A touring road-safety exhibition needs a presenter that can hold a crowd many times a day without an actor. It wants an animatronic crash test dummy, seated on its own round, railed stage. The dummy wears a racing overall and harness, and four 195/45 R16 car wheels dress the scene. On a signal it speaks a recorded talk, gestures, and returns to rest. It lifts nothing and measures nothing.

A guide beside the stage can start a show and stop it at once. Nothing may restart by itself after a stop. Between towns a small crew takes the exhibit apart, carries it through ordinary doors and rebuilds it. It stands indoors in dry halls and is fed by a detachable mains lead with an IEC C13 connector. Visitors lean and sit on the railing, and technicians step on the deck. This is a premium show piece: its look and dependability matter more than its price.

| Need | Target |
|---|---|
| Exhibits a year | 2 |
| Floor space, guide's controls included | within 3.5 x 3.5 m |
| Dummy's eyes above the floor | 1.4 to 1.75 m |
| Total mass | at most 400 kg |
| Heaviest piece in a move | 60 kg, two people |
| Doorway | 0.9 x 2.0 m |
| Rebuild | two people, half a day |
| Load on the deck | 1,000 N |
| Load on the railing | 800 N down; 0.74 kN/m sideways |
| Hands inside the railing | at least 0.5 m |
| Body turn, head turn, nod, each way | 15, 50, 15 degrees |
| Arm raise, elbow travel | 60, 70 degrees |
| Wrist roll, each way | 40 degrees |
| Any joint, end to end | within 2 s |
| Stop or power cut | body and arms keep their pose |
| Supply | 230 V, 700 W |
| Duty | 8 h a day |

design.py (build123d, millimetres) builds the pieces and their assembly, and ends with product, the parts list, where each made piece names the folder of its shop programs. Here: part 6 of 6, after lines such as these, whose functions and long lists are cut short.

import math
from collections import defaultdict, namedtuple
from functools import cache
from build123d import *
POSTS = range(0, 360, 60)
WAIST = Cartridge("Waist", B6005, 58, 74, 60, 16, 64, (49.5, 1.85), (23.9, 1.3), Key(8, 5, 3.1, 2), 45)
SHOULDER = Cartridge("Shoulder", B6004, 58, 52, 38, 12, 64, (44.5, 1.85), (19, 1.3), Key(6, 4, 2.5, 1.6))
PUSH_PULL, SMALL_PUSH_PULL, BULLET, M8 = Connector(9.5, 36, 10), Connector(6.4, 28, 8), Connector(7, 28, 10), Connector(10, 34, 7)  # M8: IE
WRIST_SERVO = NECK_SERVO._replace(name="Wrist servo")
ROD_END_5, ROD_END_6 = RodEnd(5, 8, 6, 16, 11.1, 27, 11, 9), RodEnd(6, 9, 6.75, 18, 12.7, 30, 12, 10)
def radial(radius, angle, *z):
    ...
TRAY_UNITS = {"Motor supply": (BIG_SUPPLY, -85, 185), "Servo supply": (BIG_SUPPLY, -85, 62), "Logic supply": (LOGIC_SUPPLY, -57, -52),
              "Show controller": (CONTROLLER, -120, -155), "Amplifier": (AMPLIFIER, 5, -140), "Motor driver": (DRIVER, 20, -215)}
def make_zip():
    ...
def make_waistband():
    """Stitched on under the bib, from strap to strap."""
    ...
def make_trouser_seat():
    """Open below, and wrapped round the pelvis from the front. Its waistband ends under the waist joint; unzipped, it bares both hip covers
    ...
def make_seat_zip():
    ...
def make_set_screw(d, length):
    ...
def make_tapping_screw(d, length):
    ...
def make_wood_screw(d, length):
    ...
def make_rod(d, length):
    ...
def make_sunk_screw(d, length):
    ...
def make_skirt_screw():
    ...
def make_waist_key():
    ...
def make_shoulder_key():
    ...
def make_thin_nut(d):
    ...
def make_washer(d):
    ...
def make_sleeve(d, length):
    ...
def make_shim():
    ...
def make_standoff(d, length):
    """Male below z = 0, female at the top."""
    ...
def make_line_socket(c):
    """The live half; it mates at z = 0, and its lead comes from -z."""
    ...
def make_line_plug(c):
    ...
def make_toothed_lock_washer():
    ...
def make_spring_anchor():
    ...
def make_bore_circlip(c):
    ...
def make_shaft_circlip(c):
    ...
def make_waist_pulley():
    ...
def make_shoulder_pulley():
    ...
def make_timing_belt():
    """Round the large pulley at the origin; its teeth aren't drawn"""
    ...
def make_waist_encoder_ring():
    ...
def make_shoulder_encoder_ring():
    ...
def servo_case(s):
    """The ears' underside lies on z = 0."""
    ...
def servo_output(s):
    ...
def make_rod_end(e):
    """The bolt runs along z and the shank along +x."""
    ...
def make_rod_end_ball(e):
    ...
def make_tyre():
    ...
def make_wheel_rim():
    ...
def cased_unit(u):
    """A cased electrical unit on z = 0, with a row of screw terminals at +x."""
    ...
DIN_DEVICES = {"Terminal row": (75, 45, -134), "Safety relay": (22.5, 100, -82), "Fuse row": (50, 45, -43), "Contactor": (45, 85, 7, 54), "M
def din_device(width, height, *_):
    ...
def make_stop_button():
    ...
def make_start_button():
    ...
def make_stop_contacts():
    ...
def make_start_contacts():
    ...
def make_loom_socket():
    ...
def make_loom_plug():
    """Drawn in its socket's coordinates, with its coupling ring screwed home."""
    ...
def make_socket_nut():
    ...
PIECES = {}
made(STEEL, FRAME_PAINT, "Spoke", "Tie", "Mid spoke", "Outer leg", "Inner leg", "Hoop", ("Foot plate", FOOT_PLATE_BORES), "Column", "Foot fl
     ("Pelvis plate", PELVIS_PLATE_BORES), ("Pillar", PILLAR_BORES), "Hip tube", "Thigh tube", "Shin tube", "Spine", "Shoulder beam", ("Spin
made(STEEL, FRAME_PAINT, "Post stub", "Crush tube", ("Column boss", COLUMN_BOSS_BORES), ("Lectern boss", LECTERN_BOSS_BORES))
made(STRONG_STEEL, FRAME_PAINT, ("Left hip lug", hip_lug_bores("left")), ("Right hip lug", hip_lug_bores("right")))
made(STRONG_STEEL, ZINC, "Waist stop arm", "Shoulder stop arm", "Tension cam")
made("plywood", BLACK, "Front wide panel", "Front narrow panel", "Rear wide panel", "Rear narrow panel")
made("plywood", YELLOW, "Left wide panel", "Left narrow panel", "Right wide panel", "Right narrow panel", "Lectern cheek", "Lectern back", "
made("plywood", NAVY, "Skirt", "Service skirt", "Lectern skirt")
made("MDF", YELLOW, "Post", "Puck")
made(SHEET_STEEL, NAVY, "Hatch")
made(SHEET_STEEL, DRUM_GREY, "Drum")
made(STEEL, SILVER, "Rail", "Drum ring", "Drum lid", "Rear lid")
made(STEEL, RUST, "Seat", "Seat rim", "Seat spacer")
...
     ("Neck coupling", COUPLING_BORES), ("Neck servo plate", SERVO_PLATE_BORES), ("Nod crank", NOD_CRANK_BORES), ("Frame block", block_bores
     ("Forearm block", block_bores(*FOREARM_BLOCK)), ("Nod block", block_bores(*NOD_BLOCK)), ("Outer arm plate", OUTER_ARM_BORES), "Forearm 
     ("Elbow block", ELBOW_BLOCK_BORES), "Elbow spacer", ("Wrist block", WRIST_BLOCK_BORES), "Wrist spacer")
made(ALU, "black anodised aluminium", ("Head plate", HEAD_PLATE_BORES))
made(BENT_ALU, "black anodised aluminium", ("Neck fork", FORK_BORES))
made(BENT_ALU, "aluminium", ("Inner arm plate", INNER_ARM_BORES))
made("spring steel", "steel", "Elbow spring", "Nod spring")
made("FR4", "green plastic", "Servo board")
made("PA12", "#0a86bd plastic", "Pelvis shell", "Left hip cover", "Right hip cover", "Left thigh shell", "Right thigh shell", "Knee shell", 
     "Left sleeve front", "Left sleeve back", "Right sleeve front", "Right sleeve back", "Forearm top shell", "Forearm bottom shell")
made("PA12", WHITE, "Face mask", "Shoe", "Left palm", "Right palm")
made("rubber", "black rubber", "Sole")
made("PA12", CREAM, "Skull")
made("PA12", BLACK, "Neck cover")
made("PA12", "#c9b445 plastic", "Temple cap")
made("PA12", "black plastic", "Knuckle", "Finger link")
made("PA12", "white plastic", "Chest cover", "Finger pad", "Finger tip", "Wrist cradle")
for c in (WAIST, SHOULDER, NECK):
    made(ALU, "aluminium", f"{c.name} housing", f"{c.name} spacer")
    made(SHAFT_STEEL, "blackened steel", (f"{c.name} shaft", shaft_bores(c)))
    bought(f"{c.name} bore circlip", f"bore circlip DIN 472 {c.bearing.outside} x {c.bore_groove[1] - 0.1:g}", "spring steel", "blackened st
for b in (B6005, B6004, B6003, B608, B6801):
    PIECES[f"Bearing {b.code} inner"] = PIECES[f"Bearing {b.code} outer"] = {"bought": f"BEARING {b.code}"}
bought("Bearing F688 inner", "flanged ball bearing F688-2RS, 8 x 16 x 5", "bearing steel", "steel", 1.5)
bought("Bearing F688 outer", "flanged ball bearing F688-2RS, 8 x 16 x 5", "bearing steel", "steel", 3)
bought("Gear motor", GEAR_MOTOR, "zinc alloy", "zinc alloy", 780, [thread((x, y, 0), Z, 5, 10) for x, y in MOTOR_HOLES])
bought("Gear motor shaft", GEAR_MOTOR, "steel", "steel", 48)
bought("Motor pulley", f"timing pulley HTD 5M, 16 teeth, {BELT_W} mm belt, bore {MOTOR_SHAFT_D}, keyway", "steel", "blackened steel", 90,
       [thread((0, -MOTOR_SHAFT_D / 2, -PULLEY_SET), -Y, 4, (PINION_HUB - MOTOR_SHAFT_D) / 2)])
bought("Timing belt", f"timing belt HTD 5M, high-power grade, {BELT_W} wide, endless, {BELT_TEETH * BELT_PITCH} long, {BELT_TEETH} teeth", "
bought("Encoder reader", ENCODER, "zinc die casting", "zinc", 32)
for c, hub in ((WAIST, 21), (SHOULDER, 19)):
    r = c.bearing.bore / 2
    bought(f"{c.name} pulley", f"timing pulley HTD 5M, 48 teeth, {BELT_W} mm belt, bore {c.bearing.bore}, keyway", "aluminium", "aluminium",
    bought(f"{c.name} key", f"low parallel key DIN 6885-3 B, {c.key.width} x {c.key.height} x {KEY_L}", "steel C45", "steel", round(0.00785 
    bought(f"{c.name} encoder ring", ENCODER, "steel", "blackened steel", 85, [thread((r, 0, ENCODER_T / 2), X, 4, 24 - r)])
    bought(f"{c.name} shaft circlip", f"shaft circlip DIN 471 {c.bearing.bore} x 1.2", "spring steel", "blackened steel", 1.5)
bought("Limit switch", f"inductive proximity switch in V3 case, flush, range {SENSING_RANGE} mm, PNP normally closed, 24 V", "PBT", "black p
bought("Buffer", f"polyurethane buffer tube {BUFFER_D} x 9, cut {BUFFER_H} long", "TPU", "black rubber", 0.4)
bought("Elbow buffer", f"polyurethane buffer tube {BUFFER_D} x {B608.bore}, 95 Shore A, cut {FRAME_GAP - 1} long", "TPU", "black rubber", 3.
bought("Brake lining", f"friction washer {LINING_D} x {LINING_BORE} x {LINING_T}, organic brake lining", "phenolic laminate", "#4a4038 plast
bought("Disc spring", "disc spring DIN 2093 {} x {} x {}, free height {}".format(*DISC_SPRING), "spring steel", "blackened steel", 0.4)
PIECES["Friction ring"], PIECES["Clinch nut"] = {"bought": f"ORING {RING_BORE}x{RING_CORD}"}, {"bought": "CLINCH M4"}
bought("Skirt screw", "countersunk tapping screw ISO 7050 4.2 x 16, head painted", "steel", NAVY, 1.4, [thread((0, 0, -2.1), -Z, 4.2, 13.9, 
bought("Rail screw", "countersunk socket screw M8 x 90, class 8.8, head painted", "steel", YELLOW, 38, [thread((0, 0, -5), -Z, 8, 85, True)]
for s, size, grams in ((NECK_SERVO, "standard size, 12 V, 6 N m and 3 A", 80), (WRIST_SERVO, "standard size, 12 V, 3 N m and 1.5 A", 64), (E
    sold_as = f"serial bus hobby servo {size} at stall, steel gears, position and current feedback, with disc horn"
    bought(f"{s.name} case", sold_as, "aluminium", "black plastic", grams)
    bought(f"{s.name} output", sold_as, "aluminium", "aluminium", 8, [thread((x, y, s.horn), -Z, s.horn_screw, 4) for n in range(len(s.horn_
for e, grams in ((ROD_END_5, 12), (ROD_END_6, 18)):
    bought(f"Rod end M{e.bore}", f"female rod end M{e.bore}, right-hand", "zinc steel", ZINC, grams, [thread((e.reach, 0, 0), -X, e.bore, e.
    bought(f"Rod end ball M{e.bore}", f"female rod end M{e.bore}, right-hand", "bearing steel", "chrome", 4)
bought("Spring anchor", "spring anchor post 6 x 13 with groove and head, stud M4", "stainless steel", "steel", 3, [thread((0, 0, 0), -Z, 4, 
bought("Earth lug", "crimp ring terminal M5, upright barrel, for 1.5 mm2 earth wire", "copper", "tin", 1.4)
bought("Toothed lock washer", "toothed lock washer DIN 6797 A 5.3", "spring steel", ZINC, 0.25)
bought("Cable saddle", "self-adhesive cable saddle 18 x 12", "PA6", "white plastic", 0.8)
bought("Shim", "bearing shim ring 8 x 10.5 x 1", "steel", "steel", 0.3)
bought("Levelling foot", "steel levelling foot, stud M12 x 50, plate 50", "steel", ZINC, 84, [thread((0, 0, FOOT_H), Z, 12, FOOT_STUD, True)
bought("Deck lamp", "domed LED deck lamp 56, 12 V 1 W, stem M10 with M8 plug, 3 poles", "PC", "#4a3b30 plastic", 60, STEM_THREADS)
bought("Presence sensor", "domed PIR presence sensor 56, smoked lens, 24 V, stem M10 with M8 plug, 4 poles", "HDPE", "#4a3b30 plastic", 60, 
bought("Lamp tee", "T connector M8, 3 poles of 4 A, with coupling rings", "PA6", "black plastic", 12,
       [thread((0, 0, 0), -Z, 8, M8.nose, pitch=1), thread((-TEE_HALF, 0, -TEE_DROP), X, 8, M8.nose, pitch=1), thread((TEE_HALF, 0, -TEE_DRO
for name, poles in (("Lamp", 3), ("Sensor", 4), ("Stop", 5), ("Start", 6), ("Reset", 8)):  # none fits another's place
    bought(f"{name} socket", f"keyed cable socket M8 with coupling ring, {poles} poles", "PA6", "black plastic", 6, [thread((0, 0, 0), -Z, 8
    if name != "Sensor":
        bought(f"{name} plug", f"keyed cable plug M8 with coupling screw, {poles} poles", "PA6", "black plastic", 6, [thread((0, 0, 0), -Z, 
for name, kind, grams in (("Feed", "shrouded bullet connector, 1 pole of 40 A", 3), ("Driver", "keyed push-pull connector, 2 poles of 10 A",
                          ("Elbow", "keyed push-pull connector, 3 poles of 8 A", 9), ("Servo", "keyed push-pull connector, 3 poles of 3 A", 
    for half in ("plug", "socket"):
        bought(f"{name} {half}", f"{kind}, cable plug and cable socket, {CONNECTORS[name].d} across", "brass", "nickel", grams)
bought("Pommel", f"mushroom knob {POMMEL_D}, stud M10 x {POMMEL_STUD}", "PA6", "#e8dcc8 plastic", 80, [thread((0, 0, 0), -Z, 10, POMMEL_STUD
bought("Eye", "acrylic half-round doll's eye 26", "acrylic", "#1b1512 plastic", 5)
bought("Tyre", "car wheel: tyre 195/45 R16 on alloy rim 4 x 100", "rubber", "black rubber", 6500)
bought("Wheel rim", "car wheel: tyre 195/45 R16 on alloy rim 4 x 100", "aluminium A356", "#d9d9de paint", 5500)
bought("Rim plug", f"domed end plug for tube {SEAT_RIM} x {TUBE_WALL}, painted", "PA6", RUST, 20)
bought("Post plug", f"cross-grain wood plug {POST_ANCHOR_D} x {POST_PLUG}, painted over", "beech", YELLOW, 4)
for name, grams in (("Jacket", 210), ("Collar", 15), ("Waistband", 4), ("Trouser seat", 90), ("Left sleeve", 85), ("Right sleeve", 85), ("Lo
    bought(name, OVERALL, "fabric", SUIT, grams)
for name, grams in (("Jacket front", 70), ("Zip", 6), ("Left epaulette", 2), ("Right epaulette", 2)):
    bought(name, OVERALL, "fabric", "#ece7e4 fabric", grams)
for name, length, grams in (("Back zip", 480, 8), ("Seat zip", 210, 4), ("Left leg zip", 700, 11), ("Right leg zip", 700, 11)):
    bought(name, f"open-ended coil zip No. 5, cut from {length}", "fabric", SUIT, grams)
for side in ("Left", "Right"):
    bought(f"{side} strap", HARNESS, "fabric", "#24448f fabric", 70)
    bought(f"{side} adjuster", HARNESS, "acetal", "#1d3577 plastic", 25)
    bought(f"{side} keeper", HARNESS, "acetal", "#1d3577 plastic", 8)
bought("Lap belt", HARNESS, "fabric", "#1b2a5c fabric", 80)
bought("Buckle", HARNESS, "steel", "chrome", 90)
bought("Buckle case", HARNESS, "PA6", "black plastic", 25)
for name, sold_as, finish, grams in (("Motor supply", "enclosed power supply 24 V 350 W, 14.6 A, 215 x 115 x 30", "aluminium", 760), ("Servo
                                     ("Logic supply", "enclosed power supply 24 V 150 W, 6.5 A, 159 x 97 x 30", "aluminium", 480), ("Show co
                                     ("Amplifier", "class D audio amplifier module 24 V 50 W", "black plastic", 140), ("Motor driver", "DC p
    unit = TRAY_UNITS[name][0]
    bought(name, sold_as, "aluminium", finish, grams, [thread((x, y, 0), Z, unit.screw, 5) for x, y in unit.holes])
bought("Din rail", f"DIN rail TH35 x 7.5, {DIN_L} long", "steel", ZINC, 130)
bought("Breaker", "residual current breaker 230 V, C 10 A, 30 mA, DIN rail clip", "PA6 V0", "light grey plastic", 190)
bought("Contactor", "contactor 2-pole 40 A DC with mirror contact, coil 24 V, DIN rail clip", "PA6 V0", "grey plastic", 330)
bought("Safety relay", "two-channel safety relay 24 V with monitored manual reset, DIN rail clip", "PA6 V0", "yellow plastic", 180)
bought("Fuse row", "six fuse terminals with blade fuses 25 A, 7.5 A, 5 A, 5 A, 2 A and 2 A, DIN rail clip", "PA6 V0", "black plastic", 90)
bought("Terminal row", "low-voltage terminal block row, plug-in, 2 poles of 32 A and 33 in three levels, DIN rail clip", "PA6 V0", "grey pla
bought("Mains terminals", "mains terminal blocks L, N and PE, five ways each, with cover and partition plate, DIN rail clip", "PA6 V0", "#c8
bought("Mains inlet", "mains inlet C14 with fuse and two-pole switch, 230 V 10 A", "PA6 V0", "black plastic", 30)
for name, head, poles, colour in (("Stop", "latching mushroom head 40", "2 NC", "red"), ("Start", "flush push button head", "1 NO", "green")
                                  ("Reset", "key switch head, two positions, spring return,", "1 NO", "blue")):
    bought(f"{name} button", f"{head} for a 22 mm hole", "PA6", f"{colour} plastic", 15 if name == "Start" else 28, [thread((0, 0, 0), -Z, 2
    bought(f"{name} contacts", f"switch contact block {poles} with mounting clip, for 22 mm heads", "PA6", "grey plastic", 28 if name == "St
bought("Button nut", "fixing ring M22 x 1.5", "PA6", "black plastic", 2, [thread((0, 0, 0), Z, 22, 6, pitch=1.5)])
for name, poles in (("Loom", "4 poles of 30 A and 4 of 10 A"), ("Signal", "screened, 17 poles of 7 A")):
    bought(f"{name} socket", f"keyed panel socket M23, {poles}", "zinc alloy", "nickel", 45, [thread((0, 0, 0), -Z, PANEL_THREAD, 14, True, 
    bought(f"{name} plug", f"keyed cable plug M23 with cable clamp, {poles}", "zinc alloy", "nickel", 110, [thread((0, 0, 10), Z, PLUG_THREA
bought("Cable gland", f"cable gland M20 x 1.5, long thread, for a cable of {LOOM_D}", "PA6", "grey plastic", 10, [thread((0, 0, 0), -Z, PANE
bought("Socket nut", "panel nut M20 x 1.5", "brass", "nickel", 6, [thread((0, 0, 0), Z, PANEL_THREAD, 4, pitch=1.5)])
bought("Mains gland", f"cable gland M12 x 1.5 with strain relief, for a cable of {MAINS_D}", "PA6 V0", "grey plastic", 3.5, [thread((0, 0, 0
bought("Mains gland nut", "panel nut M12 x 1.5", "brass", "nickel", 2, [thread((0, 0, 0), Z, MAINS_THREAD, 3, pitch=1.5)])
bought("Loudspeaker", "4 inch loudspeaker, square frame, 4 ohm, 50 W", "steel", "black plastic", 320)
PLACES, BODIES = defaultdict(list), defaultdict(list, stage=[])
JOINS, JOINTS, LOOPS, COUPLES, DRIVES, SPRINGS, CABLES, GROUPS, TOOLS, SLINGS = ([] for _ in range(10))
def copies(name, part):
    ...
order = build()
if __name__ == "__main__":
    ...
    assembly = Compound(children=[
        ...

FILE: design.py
        *copies("Rod M5x41", make_rod(5, 41)),  # Rod M5x41
        *copies("Rod M6x50", make_rod(6, 50)),  # Rod M6x50
        *copies("Rod end M5", make_rod_end(ROD_END_5)),  # Rod end M5
        *copies("Rod end M6", make_rod_end(ROD_END_6)),  # Rod end M6
        *copies("Rod end ball M5", make_rod_end_ball(ROD_END_5)),  # Rod end ball M5
        *copies("Rod end ball M6", make_rod_end_ball(ROD_END_6)),  # Rod end ball M6
        *copies("Safety relay", din_device(*DIN_DEVICES["Safety relay"])),  # Safety relay
        *copies("Seat zip", make_seat_zip()),  # Seat zip
        *copies("Sensor socket", make_line_socket(M8)),  # Sensor socket
        *copies("Servo plug", make_line_plug(SMALL_PUSH_PULL)),  # Servo plug
        *copies("Servo socket", make_line_socket(SMALL_PUSH_PULL)),  # Servo socket
        *copies("Servo supply", cased_unit(TRAY_UNITS["Servo supply"][0])),  # Servo supply
        *copies("Set screw M4x10", make_set_screw(4, 10)),  # Set screw M4x10
        *copies("Set screw M4x5", make_set_screw(4, 5)),  # Set screw M4x5
        *copies("Set screw M4x6", make_set_screw(4, 6)),  # Set screw M4x6
        *copies("Shim", make_shim()),  # Shim
        *copies("Shoulder bore circlip", make_bore_circlip(SHOULDER)),  # Shoulder bore circlip
        *copies("Shoulder encoder ring", make_shoulder_encoder_ring()),  # Shoulder encoder ring
        *copies("Shoulder key", make_shoulder_key()),  # Shoulder key
        *copies("Shoulder pulley", make_shoulder_pulley()),  # Shoulder pulley
        *copies("Shoulder shaft circlip", make_shaft_circlip(SHOULDER)),  # Shoulder shaft circlip
        *copies("Show controller", cased_unit(TRAY_UNITS["Show controller"][0])),  # Show controller
        *copies("Signal plug", make_loom_plug()),  # Signal plug
        *copies("Signal socket", make_loom_socket()),  # Signal socket
        *copies("Skirt screw", make_skirt_screw()),  # Skirt screw
        *copies("Sleeve 12x10", make_sleeve(12, 10)),  # Sleeve 12x10
        *copies("Sleeve 4x10", make_sleeve(4, 10)),  # Sleeve 4x10
        *copies("Sleeve 4x7", make_sleeve(4, 7)),  # Sleeve 4x7
        *copies("Sleeve 5x24", make_sleeve(5, 24)),  # Sleeve 5x24
        *copies("Sleeve 5x28", make_sleeve(5, 28)),  # Sleeve 5x28
        *copies("Sleeve 6x21", make_sleeve(6, 21)),  # Sleeve 6x21
        *copies("Sleeve 6x5", make_sleeve(6, 5)),  # Sleeve 6x5
        *copies("Sleeve 6x7", make_sleeve(6, 7)),  # Sleeve 6x7
        *copies("Socket nut", make_socket_nut()),  # Socket nut
        *copies("Spring anchor", make_spring_anchor()),  # Spring anchor
        *copies("Standoff M3x10", make_standoff(3, 10)),  # Standoff M3x10
        *copies("Standoff M3x45", make_standoff(3, 45)),  # Standoff M3x45
        *copies("Standoff M4x50", make_standoff(4, 50)),  # Standoff M4x50
        *copies("Start button", make_start_button()),  # Start button
        *copies("Start contacts", make_start_contacts()),  # Start contacts
        *copies("Start plug", make_line_plug(M8)),  # Start plug
        *copies("Start socket", make_line_socket(M8)),  # Start socket
        *copies("Stop button", make_stop_button()),  # Stop button
        *copies("Stop contacts", make_stop_contacts()),  # Stop contacts
        *copies("Stop plug", make_line_plug(M8)),  # Stop plug
        *copies("Stop socket", make_line_socket(M8)),  # Stop socket
        *copies("Sunk screw M3x12", make_sunk_screw(3, 12)),  # Sunk screw M3x12
        *copies("Tapping screw 2.9x9.5", make_tapping_screw(2.9, 9.5)),  # Tapping screw 2.9x9.5
        *copies("Tapping screw 4.2x16", make_tapping_screw(4.2, 16)),  # Tapping screw 4.2x16
        *copies("Tapping screw 4.2x19", make_tapping_screw(4.2, 19)),  # Tapping screw 4.2x19
        *copies("Tapping screw 4.2x32", make_tapping_screw(4.2, 32)),  # Tapping screw 4.2x32
        *copies("Tapping screw 4.2x38", make_tapping_screw(4.2, 38)),  # Tapping screw 4.2x38
        *copies("Tapping screw 4.8x16", make_tapping_screw(4.8, 16)),  # Tapping screw 4.8x16
        *copies("Terminal row", din_device(*DIN_DEVICES["Terminal row"])),  # Terminal row
        *copies("Thin nut M12", make_thin_nut(12)),  # Thin nut M12
        *copies("Timing belt", make_timing_belt()),  # Timing belt
        *copies("Toothed lock washer", make_toothed_lock_washer()),  # Toothed lock washer
        *copies("Trouser seat", make_trouser_seat()),  # Trouser seat
        *copies("Tyre", make_tyre()),  # Tyre
        *copies("Waist bore circlip", make_bore_circlip(WAIST)),  # Waist bore circlip
        *copies("Waist encoder ring", make_waist_encoder_ring()),  # Waist encoder ring
        *copies("Waist key", make_waist_key()),  # Waist key
        *copies("Waist pulley", make_waist_pulley()),  # Waist pulley
        *copies("Waist shaft circlip", make_shaft_circlip(WAIST)),  # Waist shaft circlip
        *copies("Waistband", make_waistband()),  # Waistband
        *copies("Washer M10", make_washer(10)),  # Washer M10
        *copies("Washer M12", make_washer(12)),  # Washer M12
        *copies("Washer M3", make_washer(3)),  # Washer M3
        *copies("Washer M8", make_washer(8)),  # Washer M8
        *copies("Wheel rim", make_wheel_rim()),  # Wheel rim
        *copies("Wood screw 4x40", make_wood_screw(4, 40)),  # Wood screw 4x40
        *copies("Wrist servo case", servo_case(WRIST_SERVO)),  # Wrist servo case
        *copies("Wrist servo output", servo_output(WRIST_SERVO)),  # Wrist servo output
        *copies("Zip", make_zip()),  # Zip
    ])

    product = {
        "name": "Animatronic crash test dummy exhibit",
        "yearly": 2,
        "pieces": PIECES,
        "bodies": BODIES,
        "joins": JOINS,  # in the figure, every machine screw and plain nut takes medium thread locker
        "joints": JOINTS,
        "loops": LOOPS,
        "couples": COUPLES,
        # Waist and shoulders: 5.5 N m x 3 x 0.95 = 15.7 N m at 60 deg/s, and the worm holds them without power. The servos are rated at a third of their stall torque.
        # The left knee lies under the left hand: the show lifts that shoulder before it opens the elbow by more than 14 degrees.
        "drives": DRIVES,
        "springs": SPRINGS,
        "slings": SLINGS,
        "bends": [["Collar-1", "Face mask-1"]],  # the chin presses the cloth collar aside in a deep nod
        "tools": TOOLS,
        # Mains 230 V 4 A: inlet with switch and T 6.3 A fuse, in a closed duct on the tray > gland > residual current breaker > covered mains terminals > the three supplies.
        # 24 V 14.6 A: motor supply > two contactors > 5 A fuse > waist driver in the tray, and > 7.5 A fuse > power loom > both shoulder drivers; each motor takes 1.7 A, limited to 3.3 A for the 30 N m peak.
        # 12 V 29 A: servo supply > two contactors > 25 A fuse > power loom (4 mm2, 30 A poles) > two 40 A connectors in the pelvis, the return's turned round > XT60 on the servo board. All six servos at stall take 24 A. Each has its own fuse and plug:
        #   elbows 7.5 A on 7.5 A fuses and neck servos 3 A on 4 A fuses, by JST VH (10 A); wrists 1.5 A on 2 A fuses, by JST XH (3 A).
        #   These plugs stay in the trunk. Each lead through a hollow shaft is threaded by its other end, a slim in-line connector in the pelvis (12 V, 24 V, bus), the upper arm (elbow, wrist) or the head (nod).
        # 12 V 0.6 A, ahead of the contactors: 2 A fuse > the six deck lamps, by plugged cords from one T connector to the next, and > signal loom and bus cable > the servo board's logic.
        # 24 V 6.5 A: logic supply > 5 A fuse > amplifier (2.3 A, crests of 4.6 A), and > 2 A fuse > safety relay, contactor coils, show controller and presence sensors (0.8 A); it stays on at a stop.
        # Power loom, 6 of 8 poles: 12 V 2, 24 V 2, waist motor 2. Screened signal loom, 15 of 17 poles: RS-485 3, board logic 2, waist encoder 6, waist limit switches 4.
        # Each gear motor, its encoder and its two limit switches go to its own driver. RS-485: controller > waist driver > signal loom > left and right shoulder driver > servo board.
        # Each servo reports position and current to the board on its data wire, and keeps its own limits of angle, speed and torque; after a stop the board reads where the joints stand and ramps from there.
        # The start button and the two presence sensors go to the controller's inputs, its audio by the amplifier to the loudspeaker's push-on tabs.
        # The stop button's two contacts open the safety relay, which drops both contactors, in series in both drive rails. The worms hold waist and shoulders, and the drag brakes the elbows.
        # Only the guide's key resets the relay: its contact is wired to the monitored reset input, in series with both mirror contacts. The controller reads the relay's signal contact, and has no output to it.
        # A reset starts nothing: after a stop the controller ignores the presence sensors until the start button is pressed.
        # Every lead that crosses a seam of the stage or goes to the lectern has an M8 connector; an unplugged lectern counts as a stop.
        # But for the drive rails' single cores, each cable holds all the cores of its run, the return too
        "cables": CABLES,
        "order": order,
        "show": [
            {"move": {"waist": 18, "neck turn": 50, "nod": -8, "left shoulder": 55, "left elbow": 15, "left wrist": -45, "right shoulder": 15, "right elbow": 10}, "seconds": 1.6},
            {"move": {"waist": 0, "neck turn": 15, "nod": 14, "left shoulder": 40, "left elbow": -28, "left wrist": 10, "right shoulder": 40, "right elbow": -28, "right wrist": 35}, "seconds": 1.4},
            {"move": {"waist": -18, "neck turn": -30, "nod": -10, "left shoulder": 15, "left elbow": 5, "right shoulder": 65, "right elbow": 18, "right wrist": -25}, "seconds": 1.5},
            {"move": {drive["joint"]: 0 for drive in DRIVES}, "seconds": 1.6},
        ],
        "carries": [{"on": ["Front wide panel-1"], "newtons": 1000}, {"on": ["Post-6"], "newtons": 500, "way": list(radial(-1, POSTS[5], 0))},
                    {"on": ["Rail-5"], "newtons": 800}],  # a technician on the deck; visitors who lean or sit on the railing
        "spec": {"grams": 320000, "volts": 230, "watts": 700},
    }
